**Background**

After shoulder surgery the joint has to be moved for hours a day without the patient's own muscles. Rehabilitation clinics, and firms that rent equipment to patients at home, need a shoulder continuous passive motion chair: a seat with a powered support that moves the arm. It passes from patient to patient.

**Goals**

- Lift the arm sideways from 20 to 160 degrees. With the elbow bent square, turn the upper arm 60 degrees inward and 90 outward. Power each motion separately, at 50 to 140 degrees a minute.
- Set the plane of lift from sideways to 30 degrees forward.
- Treat either shoulder, changed over without tools.
- Fit shoulder joints 460 to 600 mm above the unloaded seat, and adjust to the lengths of the patient's upper arm and forearm.
- Let the patient stop it with the free hand. The arm must stay put if power fails.

**Constraints**

- Sitter up to 135 kg, whose arm weighs up to 7 kg.
- Up to four one-hour sessions a day.
- 230 V mains, 50 W at most, detachable cord with IEC 60320 C13 connector; IEC 60601-1.
- No wider than 800 mm with the powered arm taken off, to pass doors. No heavier than 35 kg, since one person moves it.
- Hard surfaces are wiped with disinfectant; textiles may come off for washing.
- 400 a year, at a manufacturing cost of 2,500 euros or less.
- The maker is a medium-sized medical equipment firm with machining, sheet metal, welding and assembly. It buys castings, forgings, mouldings, printed parts, upholstery, plating, coating, gears and electronics from regular suppliers.

## Design

**1. What a limp arm asks of two axes**

I put the whole 7 kg on the forearm splint, 175 mm ahead of the upper arm's axis. At the longest settings it lies 315 mm down the arm from the lift axis and 255 mm across it. The moving parts weigh about 6.6 kg and add some 21 N m along the arm and 2.5 across (estimates).

- Lift: along 7 × 9.81 × 0.315 + 21 = 43 N m; across 7 × 9.81 × 0.255 + 2.5 = 20 N m; together √(43² + 20²) = 47 N m.
- Rotation: 17.5 N m for the arm and about 2.5 for the splint, so 20 N m.

At 140 degrees a minute, 47 N m is only 2 W. An inefficient gear is affordable.

**2. Axes that pass through the joint**

The lift drive stands behind the shoulder. The rotation drive sits below the elbow, in line with the upper arm, and its housing turns with the forearm.

- A ring bearing round the upper arm would have to close round a freshly operated limb, and is a large, costly bearing.
- A second motor in the chair back would need a shaft that follows the lift and stretches 110 mm.

The price is weight at the elbow: 2.8 kg × 9.81 × 0.4 m = 11 N m of the lift torque.

**3. Holding still without power**

Back-drivable gearing would need a brake on each axis. A single-start worm of module 1.25 and 17.5 mm diameter has a lead angle of atan(1.25 / 17.5) = 4.1 degrees. The friction angle at a coefficient of 0.1 is 5.7 degrees, so it locks. The cost aim spoke for no brakes, and one gear train for both axes; only the gear train stands, as a run-in worm may slip. Its friction still bears most of the load, so a small brake behind it will do.

- Ratio: 50 × 68 / 17 = 200. A gearmotor at 80 rpm gives 144 degrees a minute.
- Torque, at an estimated 37 % efficiency: 0.7 × 200 × 0.37 = 52 N m for lift, 0.32 × 200 × 0.37 = 24 N m for rotation. Current limits cap them at 63 and 29 N m.
- Worm thrust: 63 N m / 31.25 mm = 2.0 kN, taken both ways by two 7000 A angular contact bearings. The output shafts run in 6804 bearings.

**4. A fork, not a single bar**

The arm hangs up to 383 mm ahead of the fork's middle and twists it with 7 × 9.81 × 0.383 = 26 N m. One 26 × 12 mm bar with its 10 mm deep slider channel would see about 335 MPa in shear, and S355 yields first. Two bars, 100 mm apart between centres, take the twist as a couple. Each sits on a 14 mm square of the output shaft. The 20 × 6 mm sliders give 110 mm of arm length, locked by one knob that wedges two brass pins apart.

**5. One arm for two shoulders**

Two arms would double the drives. Instead the post lifts out of one socket and drops into the other. The elbow frame moves to the other face of the slide bar, on a pin and a knob, and the armrest plugs into either seat rail.

The column leans 10 degrees, so weight tries to swing the post: (7 × 0.42 + 6.6 × 0.43) × 9.81 × sin 10° = 10 N m. A knob pressing with 2 kN on the 23 mm waist holds 2,000 × 0.15 × 2 × 0.0115 = 7 N m. So 24 teeth lock the plane in 15 degree steps, and the knob only keeps them in mesh.

**6. Reaching the shoulder's height**

The carriage and all it bears weigh about 14 kg, or 137 N, so a 150 N gas spring inside the column floats them over 195 mm. Acetal blocks slide in the tube. The sockets sit on two 16 mm rods that slide 140 mm each way.

The slot weakens the column against twist, so it is 50 × 30 × 2.5 mm in S355. I estimate 276 MPa at the slot's end with every slide fully out.

**7. The elbow bracket**

One cheek can take the whole rotation torque. At 5 mm by 56 mm it sees 23,700 / (56 × 5² / 6) = 102 MPa, and 125 MPa at the current limit. 304 stainless yields at about 210 MPa; 4 mm would reach 196 MPa at that limit.

**8. A base that stays put and still travels**

With the sitter's 1,350 N wholly on the front foot, each front leg bends by 675 N × 110 mm = 74 N m. In 30 × 30 × 2 mm tube that is about 40 MPa. The foot tube is 700 mm long: wide for sideways stability, yet inside the 800 mm limit. The rear legs carry 100 mm wheels and fold.

**9. Supply, leads and the stop key**

A bought 24 V, 50 W medical supply feeds one drive board. At their limits the motors draw (0.67 + 0.33) × 24 = 24 W. Three leads with 7, 8 and 6 pins cannot be swapped. They hang in loose loops, with a coiled length at the elbow. The stop key opens a loop that drops the relay feeding both motors. The hand control lies in a wire holder in front of the free arm's rest.

**10. Processes for 400 a year**

- Frame: sawn and laser-cut steel, welded and coated. No castings, so no patterns.
- Arm: mostly bright stainless; fork bars, forearm bar and the hand's hanger in chromed S355.
- Drive plates and blocks: aluminium. Each plate's bearing seat and dowel holes are cut in one set-up.
- Drive covers and hand control: injection-moulded ABS, because they need laps or screw pads inside. This is the largest tooling cost.
- Rear housing: vacuum-formed, with draft and 12 mm edge radii. Limb shells and tray: sheet, bent hot.
- Bought: gearmotors, worm wheels, potentiometers, bearings, gas spring, wheels, knobs, supply.

**Making and assembly**

1. Weld the base, sockets, post, arm frame and hanger. Ream the sockets after welding, then polish, coat or plate.
2. Slide the guide blocks and gas spring into the column. Fit the pivot bolt while the spring is free, then the sleeves and carriage plate.
3. Trap the socket rods under their saddles.
4. Press the bearings, shim the worms, and close each drive between its side plates. Grease it through the plate's window.
5. Fit supply, board and rear housing.
6. Slide the lift drive on its bar and cap the bar. Add fork and sliders. Tighten the slide bar's screws with the sliders pushed home, so the channels align them.
7. Add the elbow drive, splint, straps, armrest and hand control. Plug in the leads, calibrate and test.

For service, four screws hold each cover half. Where the shaft comes through, the bar or arm on it and the hub collar come off first. The fork's brass pins can be renewed because nothing in that slide is welded.

**Check against the brief**

- Lift 20 to 160 degrees, rotation 60 in and 90 out: travel met, end stops missed. The controller sets these limits; there are no hard stops on the driven axes. A control fault could force a healing shoulder past them, so both axes need end stops that withstand the drives at their current limits. Inward and outward change places with the arm, so the rotation's stops must change over too, without tools.
- Speed: met, 144 degrees a minute at the top; the slow end is to be tested.
- Torque for a 7 kg arm: 52 against 47 N m with the present fork slide, 24 against 20 N m; efficiency to be tested.
- Plane of lift: met, at 0, 15 and 30 degrees. The post turns on to 90, but there the lift axis lies behind the shoulder joint. Full forward lift needs a separate straight splint.
- Either arm without tools: met.
- Shoulder height: met, about 440 to 625 mm.
- Arm lengths: missed for tall adults. The upper arm adjusts from 205 to 315 mm (shoulder joint to forearm midline) and the forearm from 236 to 346 mm (upper arm axis to palm), but a tall adult's upper arm is about 350 mm long. The fork's slide must reach 35 mm further; that adds 13.6 × 9.81 × 0.035 = 5 N m along the arm and makes √(48² + 20²) = 52 N m in all, so the lift motor must be stronger too.
- Stop by the free hand: the key cuts both motors' power, but the arm is sure to stop only once the brakes named here are in. Holding without power: missed. Run-in, greased worms may fall below the friction of about 0.07 that they need to lock. So each motor needs a spring-applied brake, at some cost and weight. Neither drive has room for one behind its motor (the lift motor's cap ends 3 mm above the post bar), so both must be rearranged, the lift drive for its stronger motor too. The model below doesn't have the brakes, end stops, longer fork slide, stronger lift motor or thicker column; all must be in it before release.
- Sitter of 135 kg: to be tested.
- Four sessions a day: motor heat and life to be tested.
- 230 V, C13: met. 50 W: open. The motors' 24 W and the logic's 5 × 0.5 = 2.5 W leave 23.5 W for the supply's losses, the brakes and the stronger lift motor; the input must be worked out with these chosen. IEC 60601-1: missed at the column slot (last point below); the rest to be tested.
- Width: met, 708 mm over the foot tube's plugs, or 779 mm with the sockets slid fully to one side.
- Mass: specified at 31.5 kg, my piece-by-piece estimate. That leaves 3.5 kg for the brakes, stronger lift motor, longer fork slide and thicker column. To be weighed.
- Disinfectant: to be tested on ABS, films and the vinyl-coated seat and back covers, which are glued on. The straps and their pads come off for washing. The drives have only lapped covers, grommets and close collars as seals.
- Cost: not costed; a full costing against the 2,500 euros is due before release. The shared gear train and the formed rear housing serve it; the brakes add to it.
- Thinnest margin: the column slot. It has 470 / 276 = 1.7 to its tensile strength and IEC 60601-1 asks 2.5 of a support, so a thicker column must be worked out. It may see 470 / 2.5 = 188 MPa at most, with the longer fork slide fully out, and must keep the room inside for the guide blocks and gas spring.

design.py (build123d, millimetres) builds the pieces and their assembly, and ends with product, the parts list, where each made piece names the folder of its shop programs. Part 1 of 5:

FILE: design.py
"""Shoulder passive motion chair with two motors, set up for the right arm. x forward, y to the sitter's left, z up."""
import functools
from collections import namedtuple
from math import acos, asin, atan2, cos, degrees, hypot, pi, radians, sin, sqrt, tan

from build123d import *


Bore = namedtuple("Bore", "at along d depth kind sink blind", defaults=("drill", 0, False))  # kind: drill, tap or ream; sink: countersink diameter
PITCH = {3: 0.5, 4: 0.7, 5: 0.8, 6: 1, 8: 1.25}  # ISO coarse threads
CLEAR = {3: 3.4, 4: 4.5, 5: 5.5, 6: 6.6, 8: 9}  # clearance holes
SINK = {3: 6.8, 4: 9, 5: 11.2}  # countersinks for ISO 10642
PX, NX, PY, NY, PZ, NZ = (1, 0, 0), (-1, 0, 0), (0, 1, 0), (0, -1, 0), (0, 0, 1), (0, 0, -1)
BOTH = (-1, 1)
UP, DOWN = (Align.CENTER, Align.CENTER, Align.MIN), (Align.CENTER, Align.CENTER, Align.MAX)
LEAD_IN, BAR_R = 0.5, 1  # chamfer on turned ends, edges of bright bar

# Settings as the chair stands
RECLINE = 10  # back column from upright
PLANE = 15  # plane of lift, forward of sideways
ABDUCTION = 41
TRAY_TURN = -19

# Base of welded box tube
TUBE, WALL, WIDE_TUBE = 30, 2, 50
FRAME_Z = 397  # middle of the seat frame
PIVOT_X = -42  # column and rear legs turn on one line
CROSS_X, CROSS_L = 5, 400
RAIL_Y, RAIL_L = 140, 270
STRUT_X = 250
LEG_SLANT = 42
FOOT_X, FOOT_L, FOOT_H, FOOT_Y = 360, 700, 8, 330
REAR_LEG_Y, REAR_SLANT, FOLDED_SLANT = 175, 24, 35
LEG_HEAD, LEG_TOE, LEG_LOCK = 18, 26, 60  # beyond the pivot, beyond the axle, pivot to knob
WHEEL_R = 50
AXLE_D, AXLE_WALL, AXLE_L, STUB_D, STUB_L, STUB_COLLAR, STUB_GROOVE = 22, 3, 610, 11.8, 41, 3, (9, 1.15)
CHEEK_T, CHEEK_PLAY, PIVOT_HOLE = 4, 0.4, 8.3
FRAME_BOSS_D, FRAME_BOSS_L = 14, 12
STOP_BAR_D, STOP_BAR_BELOW = 12, 85  # the reclined column's foot bears on it, this far below the pivot
ARMREST_STUB_L, ARMREST_STUB_LOCK = 60, 35  # one on each rail, so that the armrest changes sides
FRAME_UNDER = FRAME_Z - TUBE / 2
FRAME_TOP = FRAME_Z + TUBE / 2
LEG_DROP = FRAME_UNDER - FOOT_H - TUBE
FRONT_LEG_L = LEG_DROP / cos(radians(LEG_SLANT))
STRUT_L = LEG_DROP - (FOOT_X - STRUT_X) / tan(radians(LEG_SLANT)) - TUBE / 2 / sin(radians(LEG_SLANT))
REAR_LEG_L = (FRAME_Z - WHEEL_R) / cos(radians(REAR_SLANT))
FRONT_CROSS_L = 2 * RAIL_Y - TUBE
NOTCH_X = CROSS_X - TUBE / 2 - PIVOT_X

# Cushions: half outlines from rear to front and from foot to head; rows are (height, inset)
SEAT_EDGE = [(-22, 0), (-19, 90), (2, 150), (60, 186), (160, 212), (260, 210), (322, 174), (349, 95), (355, 0)]
SEAT_ROWS = [(0, 0), (18, 1), (34, 5), (48, 14), (58, 30), (64, 55)]
SEAT_GROOVES, SEAT_GROOVE = (48, 83, 118), [(0, 0), (20, 66), (110, 200)]
SEAT_BOARD, SEAT_SCREWS = 12, [(x, s * 70) for x in (CROSS_X, STRUT_X) for s in BOTH]
BACK_EDGE = [(98, 0), (101, 90), (124, 144), (192, 162), (290, 165), (400, 153), (490, 135), (533, 95), (545, 0)]
BACK_ROWS = [(0, 0), (11, 0.6), (21, 3), (30, 8), (37, 17), (40, 30)]
BACK_GROOVES, BACK_GROOVE = (195, 235, 275), [(0, 0), (38, 56), (88, 170)]
BACK_BOARD, BACK_STRAP_Z, BACK_SCREW_Y = 9, (180, 470), 75
BACK_SCREWS = [(z, s * BACK_SCREW_Y) for z in BACK_STRAP_Z for s in BOTH]
BOARD_INSET, GROOVE_R, GROOVE_DEPTH, GROOVE_BEND, CLOTH_T = 7, 6, 2.5, 40, 1
TEE_NUT_HOLE = 8

# Back column and height carriage, measured from the pivot along the column
COLUMN_FOOT, COLUMN_TOP, RECLINE_LOCK = -94, 540, 72
COLUMN_WALL = 2.5  # thicker than the base's, since its slot leaves the column open to the arm's twist
STRAP_BAR = (180, 40, 3)
HEIGHT_RANGE = (-90, 105)  # the arm's axes cross 435 to 630 above the seat; at the top the gas spring has its free length
GUIDE, GUIDE_Z, GUIDE_Y = (24.2, 44.2, 40), (200, 380), 11  # 0.4 a side in precision tube EN 10305-5
SEAM_RELIEF, SEAM_R = 0.8, 10  # room for the tube's seam, which lies to the front
SLEEVE_D, SLEEVE_SEAT, SLOT_W = 14, 5, 17  # the sleeves stay 1.5 clear of the slot's sides, so only the blocks bear
SLEEVE_HEAD, INSERT_FLANGE = (16, 4.5), (19, 2.5)
INSERT_D, INSERT_PRESS, INSERT_SUNK = 14, 0.06, 1
SPRING_Y, SPRING_WAY, SPRING_PIN = -10, 20, (8, 24)  # a gas spring in the column bears the carriage's weight
HANDLE_D, HANDLE_R, HANDLE_RISE, HANDLE_KNEE, HANDLE_END_Y = 12, 20, 578, (-91, 6, 628), -96
HANDLE_FOOT, HANDLE_FOOT_Z, HANDLE_SCREW_Y = (50, 34, 4), 493, 17
GRIP_D, GRIP_L = 17, 84
CARRIAGE_X, CARRIAGE_T, CARRIAGE_W, CARRIAGE_Z, CARRIAGE_NECK, HEIGHT_LOCK = -16, 8, 96, (184, 512), 236, (-2, 215)
ROD_D, ROD_Z, ROD_PLAY = 16, (403, 460), 0.2
ROD_SADDLE_Y, ROD_SADDLE_Z, ROD_SADDLE_X, ROD_SADDLE_SCREWS = (94, 110), (383, 487), 27, (421, 477)  # the rods slide sideways in two saddles
SOCKET_Y, SOCKET_TOP, SOCKET_D, SOCKET_L = 265, 505, 30, 130
SOCKET_WALL, SOCKET_BORE = 3, 25  # the tube as bought, and its bore as reamed to H7 after welding
COLLAR_D, COLLAR_H, COLLAR_FLARE, SOCKET_LOCK = 40, 12, 4, 26
SPIGOT_D, SPIGOT_L, SPIGOT_PLAY = 29, 4, 0.04  # the tube's turned end centres the collar and bears the post
SPLINE_M, SPLINE_TEETH, SPLINE_PLAY = 1.25, 24, 0.2  # stub teeth on post and collar lock the plane in steps of 15 degrees
SPLINE_TIP, COLLAR_BORE = 29.6, 27.2  # 37 MPa at 27 N m, if only six teeth bear
PLANE_PIN_D, PLANE_PIN_BELOW, PLANE_SWING = 4, 114, 90  # stop from sideways to forward
BOSS_D, BOSS_L = 10, 8
CARRIAGE_BACK = CARRIAGE_X - CARRIAGE_T
SOCKET_X = CARRIAGE_BACK - (ROD_D + ROD_PLAY) / 2
SPLINE_H = COLLAR_H - SPIGOT_L
SOCKET_TUBE_L = SOCKET_L - SPLINE_H
ROD_L = 2 * (SOCKET_Y - SOCKET_BORE / 2 - 0.5)
SIDE_SLIDE = SOCKET_Y - SOCKET_D / 2 - ROD_SADDLE_Y[1]  # each way; the arm's axes come within 170 of the chair's middle
SLEEVE_L = -CARRIAGE_X - GUIDE[0] / 2 + SLEEVE_SEAT
INSERT_L = GUIDE[0] - SLEEVE_SEAT - INSERT_SUNK

# Rear housing: across and up from its middle, depth from the chassis plate
BOX_Z, BOX_W, BOX_H, BOX_D, BOX_WALL, BOX_DRAFT, BOX_SLOPE, BOX_R = 402, 172, 300, 60, 2.8, 5, 30, 12
CHASSIS_T, CHASSIS_GAP = 2, 20
CHASSIS_SCREWS = [(s * 38, v) for v in (-22, 98) for s in BOTH]
BOX_POSTS = [(s * 63, v) for v in (-126, 96) for s in BOTH]
SUPPLY_AT, SUPPLY_HOLES = (-12, -84), [(s * 27.5, t * 31) for s in BOTH for t in BOTH]
DRIVE_BOARD, DRIVE_BOARD_AT, BOARD_T, BOARD_POST = (110, 96), (0, 38), 1.6, 8
DRIVE_BOARD_HOLES = [(s * 50, t * 43) for s in BOTH for t in BOTH]
POWER_PLUG, LEAD_PLUGS = (-30, -41), [(u, 37) for u in (30, 0, -30)]  # on the board
EARTH_AT = (58, -40)
INLET_V, INLET_DEPTH, INLET_CUT, INLET_SCREW = -76, 24, (27.6, 47.6), 20
LEAD_SOCKETS, LEAD_SOCKET_DEPTH = (40, 0, -40), 30  # lift motor, turn motor, hand control
LEAD_PINS, PIN_CIRCLE = (7, 8, 6), 7.6  # each plug fits its own socket only

# Post and shoulder slide
POST_D, POST_L, POST_HEAD_D, POST_HEAD = 24.9, 126, 26, 8
WAIST_D, WAIST_L = 23, 10  # the socket's knob clamps here and keeps the teeth in mesh
QUADRANT_L = 16  # of the foot a quarter is left, which swings against the socket's pin
POST_BAR, POST_BAR_R, POST_BAR_Y, BAR_CAP_T = 16, 1.5, (-135, 9), 6
SHOULDER_OUT, SHOULDER_UP = 65, 90
SHOE, SHOE_WALL, SHOE_R, SHOE_L, SHOE_LOCK = 20, 1.8, 3, 60, 14
SADDLE_T = 4
SHOULDER_RANGE = (POST_BAR_Y[0] + SHOULDER_OUT + SHOE_L / 2, SHOULDER_OUT - (SHOE_L + POST_HEAD_D) / 2)  # from the bar's cap to the post's head

# Drive: output shaft along z
CASE_NOSE, CASE_CROWN, CASE_TAIL, CASE_END = (40, 49), (-20, 54), (-104, 39), -110
CASE_HALF, CASE_WALL, CASE_EDGE, CASE_DRAFT, CASE_CORNERS = 33, 2.5, 6, 1.5, (9, 17)
CASE_LAP = 2
CASE_SCREWS = [(x, s * y) for x, y in ((10, 40), (-88, 27)) for s in BOTH]
INDEX_RIB, RIB_H, OVERLAY_T, OVERLAY_INSET = (-99, 31, 3), 0.7, 0.2, 6.5
HUB_D, HUB_HOLE, HUB_NECK, HUB_FACE = 33, 24, 23, 44
GAP, PLATE_T, PLATE_INSET, PLATE_NOSE = 21.5, 8, 5, 35
SHAFT_D, SEAT_D, FLATS, FLATS_PLAY, FLAT_L = 20, 22, 14, 0.05, 6
SQUARE_CORNERS, SQUARE_L, SQUARE_R = 18, 11.5, 1.5  # the lift shaft ends in squares DIN 79 - 14; 115 MPa on their flats at 52 N m
MAIN_BEARING, WORM_BEARING = (20, 32, 7), (10, 26, 8)  # 6804; 7000 A, two face to face, which take the worm's thrust both ways
WORM_SHIM, WORM_LIP = (26, 19, 0.3), 20  # DIN 988, chosen to take out the worm's end play
RING_PLAY, JOURNAL_PRESS, SEAT_PRESS = 0.01, 0.01, 0.03  # bearing seats H7; journals ground to m5, the wheel's seat to r6
KEY, KEY_L, KEY_SEAT, KEY_Z = 6, 28, 3.5, -6.5  # DIN 6885; it drives the wheel and the potentiometer's rotor
WORM_M, WORM_D, WORM_L, WHEEL_TEETH, WHEEL_FACE, WHEEL_HUB, WHEEL_BACKLASH = 1.25, 17.5, 28, 50, 14, (36, -12, 10), 0.2  # DIN 3976, centres 40
SPUR_M, SPUR_TEETH, PINION_TEETH, SPUR_FACE, SPUR_Y, SPUR_BORE, SPUR_HUB, SPUR_BACKLASH = 0.8, 68, 17, 6, 35.5, 8, 16, 0.06
WORM_SPAN, MOTOR_BLOCK_T, THRUST_BLOCK_T = 23, 10, 12
MOTOR_BLOCK_X, THRUST_BLOCK_X = (-91, -25), (-55, -25)
MOTOR_BLOCK_HOLES, THRUST_BLOCK_HOLES = (-56, -43, -29), (-51, -40, -29)  # screw, dowel, screw
MOTOR_D, MOTOR_Z, MOTOR_SUNK, MOTOR_BOSS, MOTOR_PCD, MOTOR_SHAFT, GEARHEAD_L = 28, 5, 4, 16, 22, 6, 33
LIFT_CAN, TURN_CAN = 54, 33  # motor with its pulse encoder
LIFT_TORQUE, TURN_TORQUE, EFFICIENCY = 0.7, 0.32, 0.37  # N m at the gearheads; worm at a friction of 0.1, spur pair and bearings
LIFT_AMPS, TURN_AMPS, LIFT_SHUNT, TURN_SHUNT = 0.55, 0.27, 0.75, 1.5  # rated; the bridges limit at 0.5 V over these ohms
MOTOR_CAP_D, MOTOR_CAP_Y = 32, (-63, -42)
SPACER_D, SPACERS = 11, [(24, 39), (24, -39), (-11, -39)]
FOOT_BLOCK_X, FOOT_BLOCK_Y, FOOT_SCREWS = (-19, 31), (-60, -33.5), [(x, s * 15.5) for x in (-11, 23) for s in BOTH]
POT_D, POT_T, POT_EARS, ROTOR_D, ROTOR_T = 38, 7, 22, 32, 6.3
NOSE_T, NOSE_W, NOSE_H, NOSE_SCREW_Y = 4, 80, 60, 26
LIFT_GROMMET_Y, GROMMET_HOLE = -22, 10
WORM_X = -(WORM_D + WORM_M * WHEEL_TEETH) / 2
WORM_LEAD = pi * WORM_M
MOTOR_X = WORM_X - sqrt((SPUR_M * (SPUR_TEETH + PINION_TEETH) / 2) ** 2 - MOTOR_Z**2)
MOTOR_Y = WORM_SPAN + MOTOR_SUNK
MOTOR_BLOCK_Y, THRUST_BLOCK_Y = WORM_SPAN + MOTOR_BLOCK_T / 2, -WORM_SPAN - THRUST_BLOCK_T / 2
PLATE_OUT = GAP + PLATE_T

# Fork and upper arm slide, measured down from the lift axis
FORK_W, FORK_T, FORK_L, GROOVE_W, GROOVE_H, GROOVE_START, GROOVE_CORNER = 26, 12, 234, 20.3, 10, 14, 4.5
KEEPER_D, KEEPER_AT, KEEPER_H = 2.5, 135, 9.5
CROSS_BLOCK, FORK_SCREW_Y = (36, 28), 14  # block and bars' ears are wide enough for a screw on each side of the slider
TONGUE_W, TONGUE_H, LOCK_PIN_D = 20.2, 3.7, 12  # the block's tongues line up the two channels
CROSS_PLATE_T, CROSS_SCREWS = 2, [(-6, 0), (6, 0), *((s * 36, t * 7) for s in BOTH for t in BOTH)]
SLIDER_W, SLIDER_T, SLIDER_TOP, STOP_PIN_D, STOP_PIN_L, STOP_PIN_Y = 20, 6, 48, 3, 8, 6.5
ARM_RANGE = (-30, 80)
SLIDE_BAR, TENON_W, TENON_H, TENON_PLAY, SLIDER_SCREW_Z = (SLIDER_W, 22), 12, 2, 0.06, 5.5  # a tenon at each end sets its slider square
HEAD_L, HEAD_ANGLE, HEAD_WALL, HEAD_ROOT = 112, (30, 26), 5, 3.5  # equal angle DIN 1028, its upright cut to end below the slide bar's top
HEAD_LOCK_X, HEAD_LOCK_UP, HEAD_PIN = 25, 9, (6, 12)  # a knob on one side of the middle, a pin on the other
ARM_TUBE_D, ARM_TUBE_WALL, ARM_TUBE_X, ARM_LEAD_AT = 20, 3, -41, 336
ARM_LENGTH, HUMERUS_X, FLAT_ARM_W, FLAT_ARM_T, FLAT_ARM_TIP = 387, 128, 28, 10, 4
CROSS_BLOCK_AT = FORK_L - CROSS_BLOCK[1] / 2
SLIDE_BAR_AT = FORK_L - ARM_RANGE[0] + SLIDE_BAR[1] / 2
SLIDER_END = SLIDE_BAR_AT + SLIDE_BAR[1] / 2
SLIDER_X = HUB_FACE + GROOVE_H - 0.1 - SLIDER_T
STOP_PIN_AT = KEEPER_AT - ARM_RANGE[1] - (KEEPER_D + STOP_PIN_D) / 2
HEAD_UNDER = SLIDER_END + HEAD_WALL
ARM_TUBE_L = ARM_LENGTH - FLAT_ARM_T - HEAD_UNDER

# Elbow and forearm, measured from the flat arm's outer face on the turning axis
TURN_Z = FLAT_ARM_T + HUB_FACE
BRACKET_T, BRACKET_LEG, BRACKET_L, BRACKET_LOCK, BRACKET_PLAY, KNOB_SPACER = 5, 24, 56, 15, 0.4, 14  # one cheek takes the turn drive's whole torque
ELBOW_POST, ELBOW_POST_Z = (20, 20), (26, 104)
SHELL_T, ELBOW_T, SHELL_PLATE_T, SHELL_PLATE = 4, 6, 4, (12, 68, 56)
SHELL_SCREWS = [(x, s * 21) for x in (20, 60) for s in BOTH]
ELBOW_HALF, ELBOW_R, ELBOW_X, ELBOW_TOP, ELBOW_BROW = 52, 16, (-22, 74), 244, 176
ELBOW_CREST, ELBOW_CROOK = 14, 22  # the wall steps down under the straps
ARM_SLOT, CROOK_SLOT, SLOT = (-8, 214), (44, 148), 4.5
FOREARM_Z, FOREARM_TUBE, FOREARM_WALL, FOREARM_TUBE_END, FOREARM_LOCK = 50, 13, 1.5, 245, 236
FOREARM_BAR, FOREARM_BEND, FOREARM_TIP, HAND_Z = 9.5, 14, 348, 152
FOREARM_RANGE = (-30, 80)
EYE_D, EYE_BORE, HANGER_HUB_L, HANGER_D, HANGER_R, HANGER_Y = 20, 14, 16, 10, 15, 69
HANGER_SEAT = 4
HANGER_PLATE, HANGER_PLATE_X, HANGER_PITCH = (48, 34), (184, 274), (16, 10)  # one under the trough, one under the palm
TROUGH_HALF, TROUGH_R, TROUGH_X, TROUGH_BROW, TROUGH_RIM, TROUGH_SLOT = 45, 12, (115, 212), 180, 56, (148, 45)
WRIST_HALF, PALM_HALF, PALM_X, PALM_SLOT = 27, 52, (224, 236, 312), (274, 38)
DOME_X, DOME_R, DOME_H, DOME_WALL, GLUE_LINE = 266, 35, 33, 2.2, 0.1
WEB_T, PAD_T, PAD_EDGE, HOOK_R, WEB_GAP, LAP_GAP = 1.5, 4, 5, 1.5, 0.5, 0.2
# A strap spans the limb, passes out through a slot on each side and comes back over the shell's rim. Its under tail holds on the span and its
# over tail on the under tail, by hook and loop: 70 mm of lap or more, of which 50 hold 160 N. The rest is there to let out.
# Across, to the webbing's middle: slot (its way down), edge (its way back), bulge. Up from the slot: rim, height. tails, pad: lengths from the span's middle
Strap = namedtuple("Strap", "width slot edge bulge rim height radius tails pad")
ELBOW_IN, ELBOW_OUT = ELBOW_HALF - ELBOW_T - WEB_GAP - WEB_T / 2, ELBOW_HALF + WEB_GAP + WEB_T / 2
TROUGH_IN, TROUGH_OUT = TROUGH_HALF - SHELL_T - WEB_GAP - WEB_T / 2, TROUGH_HALF + WEB_GAP + WEB_T / 2
ARM_STRAP = Strap(42, ELBOW_IN, ELBOW_OUT, ELBOW_IN, 27, 70, 40, (255, 275), 85)
SLING_STRAP = Strap(42, ELBOW_IN, ELBOW_OUT, ELBOW_IN, 12, 35, 22, (195, 215), 58)  # behind the upper arm, in the arm strap's slots
CROOK_STRAP = Strap(40, ELBOW_IN, ELBOW_OUT, ELBOW_IN, 30, 35, 12, (200, 325), 60)
FOREARM_STRAP = Strap(44, TROUGH_IN, TROUGH_OUT, TROUGH_IN, 11, 60, 36, (225, 215), 70)
HAND_STRAP = Strap(44, PALM_SLOT[1], PALM_HALF + WEB_GAP + WEB_T / 2, 44, 5, 76, 40, (280, 300), 80)
NOSE_X = PLATE_NOSE + NOSE_T
ELBOW_POST_X = NOSE_X + BRACKET_T
FOREARM_ROOT = ELBOW_POST_X + ELBOW_POST[0]
BRACKET_HALF = (ELBOW_POST[1] + BRACKET_PLAY) / 2 + BRACKET_T
ELBOW_FLOOR = ELBOW_POST_Z[1] + SHELL_PLATE_T
TROUGH_FLOOR = HANGER_Y - HANGER_D / 2 - SHELL_PLATE_T
HANGER_END = HANGER_PLATE_X[0] - HANGER_PLATE[0] / 2
LOAD_X = 175  # where forearm and hand weigh on the splint
FRICTION_T = 1  # washer between eye and hub
HANGER_X = FOREARM_TIP - FOREARM_BAR / 2 - FRICTION_T - HANGER_HUB_L / 2

# Armrest and hand control, measured from the top of the post
ARMREST_AT, ARMREST_ARM = (138, 235, 652), 25
ARMREST_SLEEVE, ARMREST_WALL, ARMREST_SLEEVE_Z, ARMREST_LOCK = 20, 1.8, (374, 532), 514
ARMREST_POST_D, ARMREST_POST_L, ARMREST_RANGE = 16, 210, (-116, 50)
TRAY_HALF, TRAY_R, TRAY_X, TRAY_RIM, TRAY_WING, TRAY_WING_X, TRAY_RAMP = 43, 6, (-135, 115), 17, 40, (-92, 88), 22
TRAY_LIP_R, TRAY_LIP_W = 4, 60  # the lips at both ends, and the width of their folds
TRAY_PLATE, TRAY_SCREWS = (90, 60), [(s * 34, t * 20) for s in BOTH for t in BOTH]
WIRE_D, WIRE_R, WIRE_ROOT, WIRE_X, WIRE_RISE, HOSE_D, HOSE_GRIP = 6, 7.5, 20, 186, 12, 8.4, 0.5
REST_ROOT, REST_X, REST_END = 90, 128, -30
CONTROL_X, CONTROL_Z, CONTROL_L, CONTROL_W, CONTROL_R, CONTROL_EDGE, CONTROL_WALL, CONTROL_STEP = 120, -12, 138, 88, 8, 3, 2.2, 1.2
KEYPAD_TOP, DISPLAY_TOP, DISPLAY_RAMP = 13, 22, (74, 84)  # from the case's rear end and parting
CONTROL_BELLY = [(12, -14), (34, -8), (56, -17), (76, -17), (97, -13), (120, -26)]  # two hollows for the fingers
CONTROL_FOOT_X, CONTROL_FOOT_STEP, CONTROL_FOOT_Z = (90, 135), 6, -16  # under the display the case steps in to a narrower foot
CONTROL_SCREWS = [(x, s * 30) for x in (66, 127) for s in BOTH]
KEYPAD_BOARD, KEYPAD_BOARD_X, KEYPAD_BOARD_Z = (122, 78), 72, 1.7  # the 9.5 mm keys end 0.2 under the film
KEYS, KEY_HOLE = [(x, y) for x in (24, 41, 58) for y in (-20, 0, 20)], 12
DISPLAY_X, DISPLAY_WINDOW, DISPLAY_PINS, KEYPAD_PLUG_X, KEYPAD_PROPS = 106, (18, 40), 25, 17, [(32, s * 30) for s in BOTH]
LENS, LENS_T = (24, 46), 1  # it lies flush in a rebate, and the overlay seals its rim
RAIL_OUT = RAIL_Y + TUBE / 2
ARMREST_ARM_L = ARMREST_AT[1] - RAIL_OUT

# Cables; a coiled length of the turn lead is tied to the arm tube, and one of the control's lead hangs behind the tray
MAINS_LEAD, LEAD, HARNESS, WIRE, CORE, SIGNAL = 6.5, 4.5, 4, 2, 1.4, 1
COIL_R, COIL_PITCH, COIL_TURNS, COIL_TIED = 7, 6, 9, 3
TAIL_COIL_X, TAIL_COIL_R, TAIL_COIL_TURNS = -180, 4.5, 10
TUBE_TIE_W, TUBE_TIE_T, TUBE_TIE_HEAD = 4.8, 1.3, (5.6, 8, 7.9)
BOOT_HOLE = 9.5
TIE_D, TIE_W = 8, 2.5  # a cable tie behind each grommet takes the pull

# Hand knobs
KNOB_STUD, LONG_STUD = 16, 25
PLANE_RELEASE, PLANE_LIFT = 720, SPLINE_H + 1  # two turns draw the stud out of the post's waist; lifted so far, the post turns


def at(origin, z=PZ, x=None):
    return Location(Plane(origin, x_dir=x, z_dir=z))


def lean(angle):
    return tan(radians(angle))


# Where the groups stand
BACK = Pos(PIVOT_X, 0, FRAME_Z) * Rot(0, -RECLINE, 0)
LEGS = Pos(PIVOT_X, 0, FRAME_Z) * Rot(0, REAR_SLANT, 0)
BACKREST = BACK * at((TUBE / 2 + STRAP_BAR[2], 0, 0), PX, PZ)
BOX = BACK * at((CARRIAGE_BACK - CHASSIS_GAP - CHASSIS_T, 0, BOX_Z), NX, NY)
POST = BACK * Pos(SOCKET_X, -SOCKET_Y, SOCKET_TOP) * Rot(0, 0, PLANE)
SHOULDER = POST * Pos(0, -SHOULDER_OUT, SHOULDER_UP)
LIFT = SHOULDER * at((0, 0, 0), PX, PY)
FORK = SHOULDER * Rot(-ABDUCTION, 0, 0)
ELBOW = FORK * Pos(HUMERUS_X, 0, -ARM_LENGTH)
TURN = ELBOW * at((0, 0, TURN_Z), NZ, PX)
TROUGH = ELBOW * at((0, TROUGH_FLOOR, HAND_Z), NY, PX)
TRAY = Pos(*ARMREST_AT) * Rot(0, 0, TRAY_TURN)
CONTROL = TRAY * Pos(CONTROL_X, 0, CONTROL_Z)
DRIVES = ((LIFT, -ABDUCTION), (TURN, 90))  # each case, and its output shaft's angle in it
BOX_SIDE = at((BOX_W / 2 - INLET_DEPTH * lean(BOX_DRAFT), INLET_V, INLET_DEPTH), (1, 0, lean(BOX_DRAFT)), (lean(BOX_DRAFT), 0, -1))
BOX_TOPS = [at((u, BOX_H / 2 - LEAD_SOCKET_DEPTH * lean(BOX_SLOPE), LEAD_SOCKET_DEPTH), (0, 1, lean(BOX_SLOPE)), PX) for u in LEAD_SOCKETS]


# ---------------------------------------------------------------- features
def bore(holes):
    """Drills the holes into the piece that is being built. Blind tapped holes are drilled three pitches deeper."""
    for h in holes:
        with Locations(at(h.at, h.along)):
            Cylinder(h.d / 2, h.depth, align=UP, mode=Mode.SUBTRACT)
            if h.sink:
                Cone(h.sink / 2, 0, h.sink / 2, align=UP, mode=Mode.SUBTRACT)
            if h.blind:
                r, depth = ((h.d - PITCH[h.d]) / 2, h.depth + 3 * PITCH[h.d]) if h.kind == "tap" else (h.d / 2, h.depth)
                Cylinder(r, depth, align=UP, mode=Mode.SUBTRACT)
                with Locations((0, 0, depth)):
                    Cone(r, 0, 0.6 * r, align=UP, mode=Mode.SUBTRACT)


def box_section(w, h, wall, r=None):
    with BuildSketch() as section:
        RectangleRounded(w, h, r or 2 * wall)
        RectangleRounded(w - 2 * wall, h - 2 * wall, (r or 2 * wall) - wall, mode=Mode.SUBTRACT)
    return section.sketch


def ring_section(d, inside):
    with BuildSketch() as section:
        Circle(d / 2)
        if inside:
            Circle(inside / 2, mode=Mode.SUBTRACT)
    return section.sketch


def outline(points, r=0, plane=Plane.XY):
    with BuildSketch() as shape:
        Polygon(*points, align=None)
        if r:
            fillet(shape.vertices(), r)
    face = shape.sketch.face()
    return plane * (face if face.normal_at().Z > 0 else -face)


def stepped(start, *steps, edge=LEAD_IN):
    """Radius and height along a stepped round from (diameter, up to) pairs, its outer corners chamfered."""
    points, sizes = [], [0, *(d for d, _ in steps), 0]
    for k, (d, end) in enumerate(steps):
        low, high = (min(edge, (d - other) / 4) for other in (sizes[k], sizes[k + 2]))
        points += [(d / 2 - low, start), (d / 2, start + low)] if low > 0 else [(d / 2, start)]
        points += [(d / 2, end - high), (d / 2 - high, end)] if high > 0 else [(d / 2, end)]
        start = end
    return points


def turned(profile, inside=0):
    """Half section of a turned piece, with a bore whose mouths have a lead-in."""
    (low, high), r = (profile[0][1], profile[-1][1]), inside / 2
    back = [(r + 0.3, high), (r, high - 0.3), (r, low + 0.3), (r + 0.3, low)] if inside else [(0, high), (0, low)]
    return outline([*profile, *back], plane=Plane.XZ)


def length_of(section, length, holes=(), mitres=(0, 0)):
    """A sawn length along z; a mitre tilts that end about y."""
    with BuildPart() as piece:
        extrude(Plane.XY.offset(-TUBE) * section, length + 2 * TUBE)
        split(bisect_by=Plane((0, 0, 0), z_dir=(-lean(mitres[0]), 0, 1)), keep=Keep.TOP)
        split(bisect_by=Plane((0, 0, length), z_dir=(-lean(mitres[1]), 0, 1)), keep=Keep.BOTTOM)
        bore(holes)
    return piece.part


def round_of(profile, inside=0, holes=()):
    with BuildPart() as piece:
        revolve(turned(profile, inside), Axis.Z)
        bore(holes)
    return piece.part


def plate_of(face, thickness, holes=()):
    with BuildPart() as piece:
        extrude(face, thickness, dir=PZ)
        bore(holes)
    return piece.part


def bent_rod(points, radius, section):
    with BuildPart() as rod:
        with BuildLine() as path:
            FilletPolyline(*points, radius=radius)
        sweep(Plane(points[0], z_dir=Vector(points[1]) - Vector(points[0])) * section, path.wire())
    return rod.part


def trough_section(half, radius, thickness, height, x):
    """A U that stands on z = 0, across y."""
    with BuildSketch() as section:
        with Locations((0, height)):
            RectangleRounded(2 * half, 2 * height, radius + thickness)
            RectangleRounded(2 * (half - thickness), 2 * (height - thickness), radius, mode=Mode.SUBTRACT)
        split(bisect_by=Plane.XZ.offset(-height), keep=Keep.TOP)
    return Plane.YZ.offset(x) * section.sketch


def gear_section(module, teeth, backlash, addendum=1):
    """Involute teeth of 20 degrees, the first on +x."""
    pitch = module * teeth / 2
    base, tip, root = pitch * cos(radians(20)), pitch + addendum * module, pitch - 1.25 * module
    involute = lambda r: sqrt(max(r * r - base * base, 0)) / base - acos(min(base / r, 1))
    half = lambda r: (pi * module / 2 - backlash) / (2 * pitch) + involute(pitch) - involute(r)
    point = lambda r, a: Vector(r * cos(a), r * sin(a))
    low, edges = max(base, root), []
    for k in range(teeth):
        a, step = 2 * pi * k / teeth, 2 * pi / teeth
        for s in BOTH:
            edges.append(Edge.make_three_point_arc(*(point(r, a + s * half(r)) for r in (low, (low + tip) / 2, tip))))
            if low > root:
                edges.append(Edge.make_line(point(root, a + s * half(low)), point(low, a + s * half(low))))
        edges.append(Edge.make_three_point_arc(*(point(tip, a + s * half(tip)) for s in (-1, 0, 1))))
        edges.append(Edge.make_three_point_arc(point(root, a + half(low)), point(root, a + step / 2), point(root, a + step - half(low))))
    face = Face(Wire.combine(edges)[0])
    return face if face.normal_at().Z > 0 else -face


# ---------------------------------------------------------------- base
def frame_section():
    return box_section(TUBE, TUBE, WALL)


def vent(z):
    return [Bore((-TUBE / 2, 0, z), PX, 4, WALL + 1)]


def seat_holes(length):
    """The screws' heads pass the lower wall and clamp the upper one."""
    return [Bore((s * TUBE / 2, 0, length / 2 + y), (-s, 0, 0), d, WALL + 1) for s, d in ((1, CLEAR[6]), (-1, 12)) for _, y in SEAT_SCREWS[:2]]


REAR_CROSS_HOLES, FRONT_CROSS_HOLES = seat_holes(CROSS_L), seat_holes(FRONT_CROSS_L)
FRONT_LEG_HOLES, STRUT_HOLES = vent(60), vent(60)
ARMREST_STUB_HOLES = [Bore((-TUBE / 2, 0, ARMREST_STUB_LOCK), PX, FRAME_BOSS_D + 0.1, WALL + 1)]
ARMREST_ARM_HOLES = [Bore((ARMREST_ARM / 2, 0, ARMREST_ARM_L), NX, ARMREST_SLEEVE + 0.1, ARMREST_ARM)]  # the notch for the sleeve
ARMREST_SLEEVE_HOLES = [Bore((ARMREST_SLEEVE / 2, 0, ARMREST_LOCK - ARMREST_SLEEVE_Z[0]), NX, BOSS_D + 0.1, ARMREST_SLEEVE / 2)]
REAR_LEG_HOLES = [
    Bore((0, TUBE / 2, LEG_HEAD), NY, PIVOT_HOLE, TUBE),
    Bore((0, TUBE / 2, LEG_HEAD + LEG_LOCK), NY, FRAME_BOSS_D + 0.1, WALL + 1),
    Bore((0, TUBE / 2, LEG_HEAD + REAR_LEG_L), NY, AXLE_D + 0.1, TUBE),
]
STUB_AXLE = stepped(-15, (AXLE_D - 2 * AXLE_WALL - 0.2, 0), (AXLE_D, STUB_COLLAR), (STUB_D, STUB_COLLAR + STUB_L + 4), edge=0.4)
FRAME_BOSS, FRAME_BOSS_HOLES = stepped(0, (FRAME_BOSS_D, FRAME_BOSS_L)), [Bore((0, 0, FRAME_BOSS_L), NZ, 8, FRAME_BOSS_L, "tap")]
KNOB_BOSS, KNOB_BOSS_HOLES = stepped(0, (BOSS_D, BOSS_L), edge=0.3), [Bore((0, 0, BOSS_L), NZ, 6, BOSS_L, "tap")]


def make_rear_cross_tube():
    return length_of(frame_section(), CROSS_L, REAR_CROSS_HOLES)


def make_front_cross_tube():
    return length_of(frame_section(), FRONT_CROSS_L, FRONT_CROSS_HOLES)


def make_seat_rail():
    return length_of(frame_section(), RAIL_L)


def make_front_leg():
    return length_of(frame_section(), FRONT_LEG_L, FRONT_LEG_HOLES, (-LEG_SLANT, -LEG_SLANT))


def make_strut():
    return length_of(frame_section(), STRUT_L, STRUT_HOLES, (LEG_SLANT - 90, 0))


def make_foot_tube():
    return length_of(box_section(WIDE_TUBE, TUBE, WALL), FOOT_L)


def make_armrest_stub():
    return length_of(frame_section(), ARMREST_STUB_L, ARMREST_STUB_HOLES)


def make_armrest_arm():
    return length_of(box_section(ARMREST_ARM, ARMREST_ARM, WALL), ARMREST_ARM_L, ARMREST_ARM_HOLES)


def make_armrest_sleeve():
    return length_of(ring_section(ARMREST_SLEEVE, ARMREST_SLEEVE - 2 * ARMREST_WALL), ARMREST_SLEEVE_Z[1] - ARMREST_SLEEVE_Z[0], ARMREST_SLEEVE_HOLES)


def make_rear_leg():
    return length_of(frame_section(), LEG_HEAD + REAR_LEG_L + LEG_TOE, REAR_LEG_HOLES)


def make_axle_tube():
    return length_of(ring_section(AXLE_D, AXLE_D - 2 * AXLE_WALL), AXLE_L, AXLE_HOLES)


AXLE_HOLES = [Bore((AXLE_D / 2, 0, AXLE_L / 2), NX, 4, AXLE_D / 2)]


def make_stub_axle():
    with BuildPart() as stub:
        revolve(turned(STUB_AXLE), Axis.Z)
        extrude(Plane.XY.offset(STUB_COLLAR + STUB_L) * ring_section(AXLE_D, STUB_GROOVE[0]), STUB_GROOVE[1], mode=Mode.SUBTRACT)  # for a DIN 6799 clip
    return stub.part


def make_frame_boss():
    return round_of(FRAME_BOSS, holes=FRAME_BOSS_HOLES)


def make_socket_boss():
    return round_of(FRAME_BOSS, holes=FRAME_BOSS_HOLES)


def make_knob_boss():
    return round_of(KNOB_BOSS, holes=KNOB_BOSS_HOLES)


def cheek_face(rim, lock, angles):
    """A plate that wraps the rear cross tube. The knob's stud stops at the ends of the slot."""
    with BuildSketch() as cheek:
        Polygon((NOTCH_X, TUBE / 2), (-22, TUBE / 2), *rim, (NOTCH_X + TUBE - 4, -TUBE / 2), (NOTCH_X, -TUBE / 2), align=None)
        fillet(cheek.vertices().filter_by(lambda v: v.X < 0 or v.Y < -TUBE), 12)
        Circle(PIVOT_HOLE / 2, mode=Mode.SUBTRACT)
        SlotArc(Edge.make_circle(lock, start_angle=270 + angles[0], end_angle=270 + angles[1]), PIVOT_HOLE, mode=Mode.SUBTRACT)
    return cheek.sketch


def make_leg_cheek():
    return plate_of(cheek_face([(-48, -66), (2, -80), (56, -64)], LEG_LOCK, (-REAR_SLANT, FOLDED_SLANT)), CHEEK_T)


STOP_BAR_AT = Vector((TUBE + STOP_BAR_D) / 2, -STOP_BAR_BELOW).rotate(Axis.Z, RECLINE)
COLUMN_FACE = WIDE_TUBE / 2 + CHEEK_PLAY + CHEEK_T


def make_column_cheek():
    """Its slot runs on past full recline, where the stop bar takes the sitter's load."""
    face = cheek_face([(-22, -96), (52, -96)], RECLINE_LOCK, (0, RECLINE + 1))
    return plate_of(face, CHEEK_T, [Bore(tuple(STOP_BAR_AT), PZ, STOP_BAR_D + 0.1, CHEEK_T)])


def make_stop_bar():
    return length_of(ring_section(STOP_BAR_D, 0), 2 * COLUMN_FACE)


# ---------------------------------------------------------------- cushions
def cushion_face(edge, inset, z=0):
    (rear, _), (front, _), half = edge[0], edge[-1], max(y for _, y in edge)
    middle = (rear + front) / 2
    side = [(middle + (x - middle) * (1 - inset / (front - middle)), y * (1 - inset / half), z) for x, y in edge]
    points = side + [(x, -y, z) for x, y, _ in side[-2:0:-1]]
    return Face(Wire([Edge.make_spline(points[::-1], periodic=True)]))


@functools.cache
def cushion_skin(seat, under=CLOTH_T):
    """A cushion with its chevron grooves, at that depth under the cover's outside."""
    edge, rows, grooves, line = (SEAT_EDGE, SEAT_ROWS, SEAT_GROOVES, SEAT_GROOVE) if seat else (BACK_EDGE, BACK_ROWS, BACK_GROOVES, BACK_GROOVE)
    z = rows[-1][0] + GROOVE_R - GROOVE_DEPTH
    slopes = [0, *(atan2(b[1] - a[1], b[0] - a[0]) for a, b in zip(rows, rows[2:])), pi / 2]
    with BuildPart() as skin:
        loft([cushion_face(edge, inset + under * cos(slope), height - under * sin(slope)) for (height, inset), slope in zip(rows, slopes)])
        for x in grooves:
            side = [(x + u, v, z) for u, v in line]
            with BuildLine() as chevron:
                FilletPolyline(*[(u, -v, z) for u, v, _ in side[:0:-1]], *side, radius=GROOVE_BEND)
            path = chevron.wire()
            sweep(Plane(path @ 0, z_dir=path % 0) * ring_section(2 * (GROOVE_R + under), 0), path, mode=Mode.SUBTRACT)
    return skin.part


def cushion_of(seat, edge, board):
    with BuildPart() as cushion:
        add(cushion_skin(seat))
        extrude(cushion_face(edge, BOARD_INSET - 0.1), board, dir=PZ, mode=Mode.SUBTRACT)  # recess for the board
    return cushion.part


def upholstery_of(seat):
    with BuildPart() as cover:
        add(cushion_skin(seat, 0))
        add(cushion_skin(seat), mode=Mode.SUBTRACT)  # its hem under the board is left out
    return cover.part


def make_seat_cover():
    return upholstery_of(True)


def make_back_cover():
    return upholstery_of(False)


def make_seat_cushion():
    return cushion_of(True, SEAT_EDGE, SEAT_BOARD)


def make_back_cushion():
    return cushion_of(False, BACK_EDGE, BACK_BOARD)


SEAT_BOARD_HOLES = [Bore((x, y, SEAT_BOARD), NZ, TEE_NUT_HOLE, SEAT_BOARD) for x, y in SEAT_SCREWS]
BACK_BOARD_HOLES = [Bore((x, y, BACK_BOARD), NZ, TEE_NUT_HOLE, BACK_BOARD) for x, y in BACK_SCREWS]


def make_seat_board():
    return plate_of(cushion_face(SEAT_EDGE, BOARD_INSET), SEAT_BOARD, SEAT_BOARD_HOLES)


def make_back_board():
    return plate_of(cushion_face(BACK_EDGE, BOARD_INSET), BACK_BOARD, BACK_BOARD_HOLES)


# ---------------------------------------------------------------- column and carriage
COLUMN_SLOT = (GUIDE_Z[0] + HEIGHT_RANGE[0] - COLUMN_FOOT, GUIDE_Z[1] + HEIGHT_RANGE[1] - COLUMN_FOOT)
COLUMN_HOLES = [
    Bore((0, WIDE_TUBE / 2, -COLUMN_FOOT), NY, PIVOT_HOLE, WIDE_TUBE),
    Bore((0, -WIDE_TUBE / 2, -RECLINE_LOCK - COLUMN_FOOT), PY, FRAME_BOSS_D + 0.1, COLUMN_WALL + 1),
]


def column_slot():
    with BuildSketch(Plane.YZ) as slot:  # the carriage's sleeves run in it and stop at its ends
        with Locations((GUIDE_Y, sum(COLUMN_SLOT) / 2)):
            SlotOverall(COLUMN_SLOT[1] - COLUMN_SLOT[0] + SLEEVE_D + 0.2, SLOT_W, rotation=90)
    return slot.sketch


def make_column():
    with BuildPart() as column:
        extrude(box_section(TUBE, WIDE_TUBE, COLUMN_WALL), COLUMN_TOP - COLUMN_FOOT)
        extrude(column_slot(), TUBE, dir=NX, mode=Mode.SUBTRACT)
        bore(COLUMN_HOLES)
    return column.part


def rounded(w, h, r, centre=(0, 0)):
    with BuildSketch() as shape:
        with Locations(centre):
            RectangleRounded(w, h, r)
    return shape.sketch


def make_back_strap():
    return plate_of(rounded(*STRAP_BAR[:2], 8), STRAP_BAR[2], [Bore((s * BACK_SCREW_Y, 0, 0), PZ, CLEAR[6], STRAP_BAR[2]) for s in BOTH])


GUIDE_BORE = Bore((-GUIDE[0] / 2, GUIDE_Y, GUIDE[2] / 2), PX, INSERT_D, GUIDE[0], "ream")
GUIDE_SEAT = Bore(GUIDE_BORE.at, PX, SLEEVE_HEAD[0] + 0.1, SLEEVE_SEAT)
GUIDE_RECESS = Bore((GUIDE[0] / 2, *GUIDE_BORE.at[1:]), NX, INSERT_FLANGE[0] + 0.2, INSERT_FLANGE[1] + INSERT_SUNK)
GUIDE_WAY = Bore((0, SPRING_Y, 0), PZ, SPRING_WAY, GUIDE[2])
GUIDE_PIN = Bore((-GUIDE[0] / 2, SPRING_Y, GUIDE[2] / 2), PX, SPRING_PIN[0], GUIDE[0], "ream")


def guide_face():
    with BuildSketch() as guide:
        RectangleRounded(*GUIDE[:2], COLUMN_WALL)
        with Locations((GUIDE[0] / 2 + SEAM_R - SEAM_RELIEF, 0)):
            Circle(SEAM_R, mode=Mode.SUBTRACT)
    return guide.sketch


def make_guide_block():
    """The gas spring passes through the lower block and is pinned in the upper one."""
    return plate_of(guide_face(), GUIDE[2], [GUIDE_BORE, GUIDE_SEAT, GUIDE_RECESS, GUIDE_WAY, GUIDE_PIN])


GUIDE_SLEEVE = stepped(0, (SLEEVE_D, SLEEVE_L - SLEEVE_HEAD[1]), (SLEEVE_HEAD[0], SLEEVE_L), edge=0.3)
GUIDE_INSERT = stepped(0, (INSERT_D + INSERT_PRESS, INSERT_L - INSERT_FLANGE[1]), (INSERT_FLANGE[0], INSERT_L), edge=0.3)
INSERT_THREAD = Bore((0, 0, 0), PZ, 8, INSERT_L, "tap")
HANDLE_X = CARRIAGE_BACK - HANDLE_FOOT[2] - HANDLE_D / 2
HANDLE_PATH = [*((HANDLE_X, HANDLE_KNEE[1], z) for z in (HANDLE_FOOT_Z - HANDLE_FOOT[1] / 2, HANDLE_RISE)), HANDLE_KNEE, (HANDLE_KNEE[0], HANDLE_END_Y, HANDLE_KNEE[2])]
HANDLE_SCREWS = [(HANDLE_KNEE[1] + s * HANDLE_SCREW_Y, HANDLE_FOOT_Z) for s in BOTH]


def make_guide_sleeve():
    return round_of(GUIDE_SLEEVE, PIVOT_HOLE)


def make_guide_insert():
    return round_of(GUIDE_INSERT, holes=[INSERT_THREAD])


def make_handle():
    """Lifts the carriage to the sitter's shoulder, and wheels the chair."""
    return bent_rod(HANDLE_PATH, HANDLE_R, ring_section(HANDLE_D, 0))


def make_handle_foot():
    return plate_of(rounded(*HANDLE_FOOT[:2], 5), HANDLE_FOOT[2], [Bore((s * HANDLE_SCREW_Y, 0, 0), PZ, CLEAR[6], HANDLE_FOOT[2]) for s in BOTH])


ROD_SADDLE_AT, ROD_SADDLE_W = sum(ROD_SADDLE_Y) / 2, ROD_SADDLE_Y[1] - ROD_SADDLE_Y[0]

SADDLE_BOLTS = [(s * ROD_SADDLE_AT, z) for s in BOTH for z in ROD_SADDLE_SCREWS]
CARRIAGE_HOLES = [
    *(Bore((GUIDE_Y, z, 0), PZ, CLEAR[8], CARRIAGE_T) for z in GUIDE_Z),
    *(Bore((u, BOX_Z + v, 0), PZ, 5, CARRIAGE_T, "tap") for u, v in CHASSIS_SCREWS),
    *(Bore((y, z, 0), PZ, 6, CARRIAGE_T, "tap") for y, z in (HEIGHT_LOCK, *HANDLE_SCREWS, *SADDLE_BOLTS)),
]
ROD_SADDLE_HOLES = [
    *(Bore((-ROD_SADDLE_X, z, ROD_SADDLE_W / 2), PX, CLEAR[6], ROD_SADDLE_X) for z in ROD_SADDLE_SCREWS),
    Bore((SOCKET_X - CARRIAGE_BACK, ROD_SADDLE_Z[0], ROD_SADDLE_W / 2), PY, 6, ROD_Z[0] - ROD_SADDLE_Z[0] - ROD_D / 2, "tap"),
]


def make_carriage_plate():
    """A stem on the guides, and two wings for the saddles."""
    stem = [(WIDE_TUBE / 2, CARRIAGE_Z[0]), (WIDE_TUBE / 2, CARRIAGE_NECK), (ROD_SADDLE_Y[0] - TUBE, ROD_SADDLE_Z[0])]
    side = [*stem, *((ROD_SADDLE_Y[1], z) for z in ROD_SADDLE_Z), (CARRIAGE_W / 2, CARRIAGE_Z[1])]
    return plate_of(outline(side + [(-y, z) for y, z in side[::-1]], 8), CARRIAGE_T, CARRIAGE_HOLES)


def rod_saddle_face():
    """Its open side lies on the carriage plate, x = 0; y runs up the column."""
    with BuildSketch() as saddle:
        with Locations((-ROD_SADDLE_X / 2, sum(ROD_SADDLE_Z) / 2)):
            Rectangle(ROD_SADDLE_X, ROD_SADDLE_Z[1] - ROD_SADDLE_Z[0])
        fillet(saddle.vertices().group_by(Axis.X)[0], 3)
        with Locations(*[(0, z) for z in ROD_Z]):
            SlotOverall(2 * (ROD_D + ROD_PLAY), ROD_D + ROD_PLAY, mode=Mode.SUBTRACT)
    return saddle.sketch


def make_rod_saddle():
    return plate_of(rod_saddle_face(), ROD_SADDLE_W, ROD_SADDLE_HOLES)


def make_cross_rod():
    return length_of(ring_section(ROD_D, 0), ROD_L)


SOCKET_TUBE = [(SOCKET_D / 2, 0), *stepped(0, (SOCKET_D, SOCKET_TUBE_L - SPIGOT_L), (SPIGOT_D, SOCKET_TUBE_L), edge=0.2)[2:]]
SOCKET_REAMED = Bore((0, 0, SOCKET_TUBE_L), NZ, SOCKET_BORE, SOCKET_TUBE_L, "ream")


def plane_pin_hole(side):
    """Just beside the axis: the half bore that it leaves free lets the post's quadrant swing a quarter turn."""
    beside, along = (NY, PX) if side < 0 else (PX, PY)
    start = Vector(beside) * (PLANE_PIN_D / 2 + 0.1) - Vector(along) * SOCKET_D / 2
    return Bore((start.X, start.Y, SOCKET_L - PLANE_PIN_BELOW), along, PLANE_PIN_D, SOCKET_D)


def socket_holes(side):
    foot = SOCKET_TOP - SOCKET_L
    rods = [Bore((0, -side * SOCKET_D / 2, z - foot), (0, side, 0), ROD_D + 0.1, SOCKET_D / 2) for z in ROD_Z]
    return [*rods, Bore((-SOCKET_D / 2, 0, SOCKET_L - SOCKET_LOCK), PX, FRAME_BOSS_D + 0.1, SOCKET_D / 2), plane_pin_hole(side)]


def make_right_socket():
    return round_of(SOCKET_TUBE, holes=[*socket_holes(-1), SOCKET_REAMED])


def make_left_socket():
    return round_of(SOCKET_TUBE, holes=[*socket_holes(1), SOCKET_REAMED])


SOCKET_COLLAR = [(COLLAR_D / 2 - COLLAR_FLARE, 0), (COLLAR_D / 2, COLLAR_FLARE), (COLLAR_D / 2, COLLAR_H - 1), (COLLAR_D / 2 - 1, COLLAR_H)]
COLLAR_PILOT = Bore((0, 0, 0), PZ, SPIGOT_D + SPIGOT_PLAY, SPIGOT_L)


def spline_section(play=0):
    """Involute teeth up to their pitch circle, a gap on +x."""
    return gear_section(SPLINE_M, SPLINE_TEETH, play, addendum=0).rotate(Axis.Z, 180 / SPLINE_TEETH)


def make_socket_collar():
    with BuildPart() as collar:
        revolve(turned(SOCKET_COLLAR, COLLAR_BORE), Axis.Z)
        bore([COLLAR_PILOT])
        extrude(spline_section(), COLLAR_H, mode=Mode.SUBTRACT)
    return collar.part


# ---------------------------------------------------------------- rear housing
def through(place, d, thickness):
    """A hole from the outside of a wall whose place is given."""
    return Bore(tuple(place.position), tuple(-place.z_axis.direction), d, thickness + 1)


@functools.cache
def rear_cover_body(inset):
    """The cover's outside, or with an inset its inside, open toward the chassis plate."""
    low, high = -CHASSIS_T - 5 * bool(inset), BOX_D + BOX_WALL - inset
    edge = lambda half, angle, z: half - z * lean(angle) - inset / cos(radians(angle))
    across = [(s * edge(BOX_W / 2, BOX_DRAFT, z), z) for s, z in ((-1, low), (1, low), (1, high), (-1, high))]
    along = [(s * edge(BOX_H / 2, BOX_SLOPE if s > 0 else BOX_DRAFT, z), z) for s, z in ((-1, low), (1, low), (1, high), (-1, high))]
    with BuildPart() as body:
        extrude(outline(across, plane=Plane.XZ), BOX_H, both=True)
        extrude(outline(along, plane=Plane.YZ), BOX_W, both=True, mode=Mode.INTERSECT)
        fillet(body.edges().filter_by(lambda e: e.center().Z > low + 1), BOX_R - inset)
    return body.part


REAR_COVER_HOLES = [
    *(Bore((u, v, BOX_D + BOX_WALL), NZ, CLEAR[4], BOX_WALL + 1) for u, v in BOX_POSTS),
    *(through(place, 16.2, BOX_WALL) for place in BOX_TOPS),
    *(through(BOX_SIDE * Pos(s * INLET_SCREW, 0, 0), CLEAR[3], BOX_WALL) for s in BOTH),
    *(Bore((u, v, BOX_D + BOX_WALL), NZ, 4, BOX_WALL + 1) for u in range(-36, 37, 12) for v in (-118, 84)),  # vents
]


def inlet_face():
    return rounded(*INLET_CUT, 1.8)


def make_rear_cover():
    with BuildPart() as cover:
        add(rear_cover_body(0))
        add(rear_cover_body(BOX_WALL), mode=Mode.SUBTRACT)
        extrude(BOX_SIDE * inlet_face(), BOX_WALL + 1, both=True, mode=Mode.SUBTRACT)  # IEC 60320 C14 inlet with switch and fuse
        bore(REAR_COVER_HOLES)
    return cover.part


SUPPLY_SCREWS = [(SUPPLY_AT[0] + y, SUPPLY_AT[1] + x) for x, y in SUPPLY_HOLES]
BOARD_POSTS = [(DRIVE_BOARD_AT[0] + u, DRIVE_BOARD_AT[1] + v) for u, v in DRIVE_BOARD_HOLES]


def make_chassis_plate():
    sizes = ((CHASSIS_SCREWS, 5), ([*BOX_POSTS, EARTH_AT], 4), (SUPPLY_SCREWS + BOARD_POSTS, 3))
    holes = [Bore((u, v, 0), PZ, CLEAR[d], CHASSIS_T) for places, d in sizes for u, v in places]
    return plate_of(rounded(BOX_W - 2 * BOX_WALL - 1, BOX_H - 2 * BOX_WALL - 2, BOX_R), CHASSIS_T, holes)


def make_drive_board():
    return plate_of(rounded(*DRIVE_BOARD, 3), BOARD_T, [Bore((u, v, 0), PZ, 3.2, BOARD_T) for u, v in DRIVE_BOARD_HOLES])


# ---------------------------------------------------------------- armrest and hand control
TRAY_PLATE_HOLES = [Bore((x, y, 0), PZ, 4, SHELL_PLATE_T, "tap") for x, y in TRAY_SCREWS]
TRAY_HOLES = [Bore((x, y, SHELL_T), NZ, CLEAR[4], SHELL_T, sink=SINK[4]) for x, y in TRAY_SCREWS]
TRAY_FOLDS = (TRAY_X[0] + SHELL_T + TRAY_LIP_R, TRAY_X[1] - SHELL_T - TRAY_LIP_R)
TRAY_WALL = [(TRAY_FOLDS[0], TRAY_RIM), (TRAY_WING_X[0], TRAY_RIM), (TRAY_WING_X[0] + TRAY_RAMP, TRAY_WING), (TRAY_WING_X[1] - TRAY_RAMP, TRAY_WING), (TRAY_WING_X[1], TRAY_RIM), (TRAY_FOLDS[1], TRAY_RIM)]
WIRE_Y, WIRE_Z, WIRE_LOW = (CONTROL_W + HOSE_D) / 2 - HOSE_GRIP, -SHELL_PLATE_T - WIRE_D / 2, CONTROL_Z + CONTROL_BELLY[2][1] - HOSE_D / 2
HOLDER_PATH = [(WIRE_ROOT, -25, WIRE_Z), (WIRE_ROOT, WIRE_Y, WIRE_Z), (WIRE_X, WIRE_Y, WIRE_RISE), (WIRE_X, WIRE_Y, WIRE_LOW), (WIRE_X, -WIRE_Y, WIRE_LOW), (WIRE_X, -WIRE_Y, 2)]
HOLDER_SLOPE, REST_LOW = atan2(WIRE_RISE - WIRE_Z, WIRE_X - WIRE_ROOT), CONTROL_Z + CONTROL_BELLY[0][1] - WIRE_D / 2
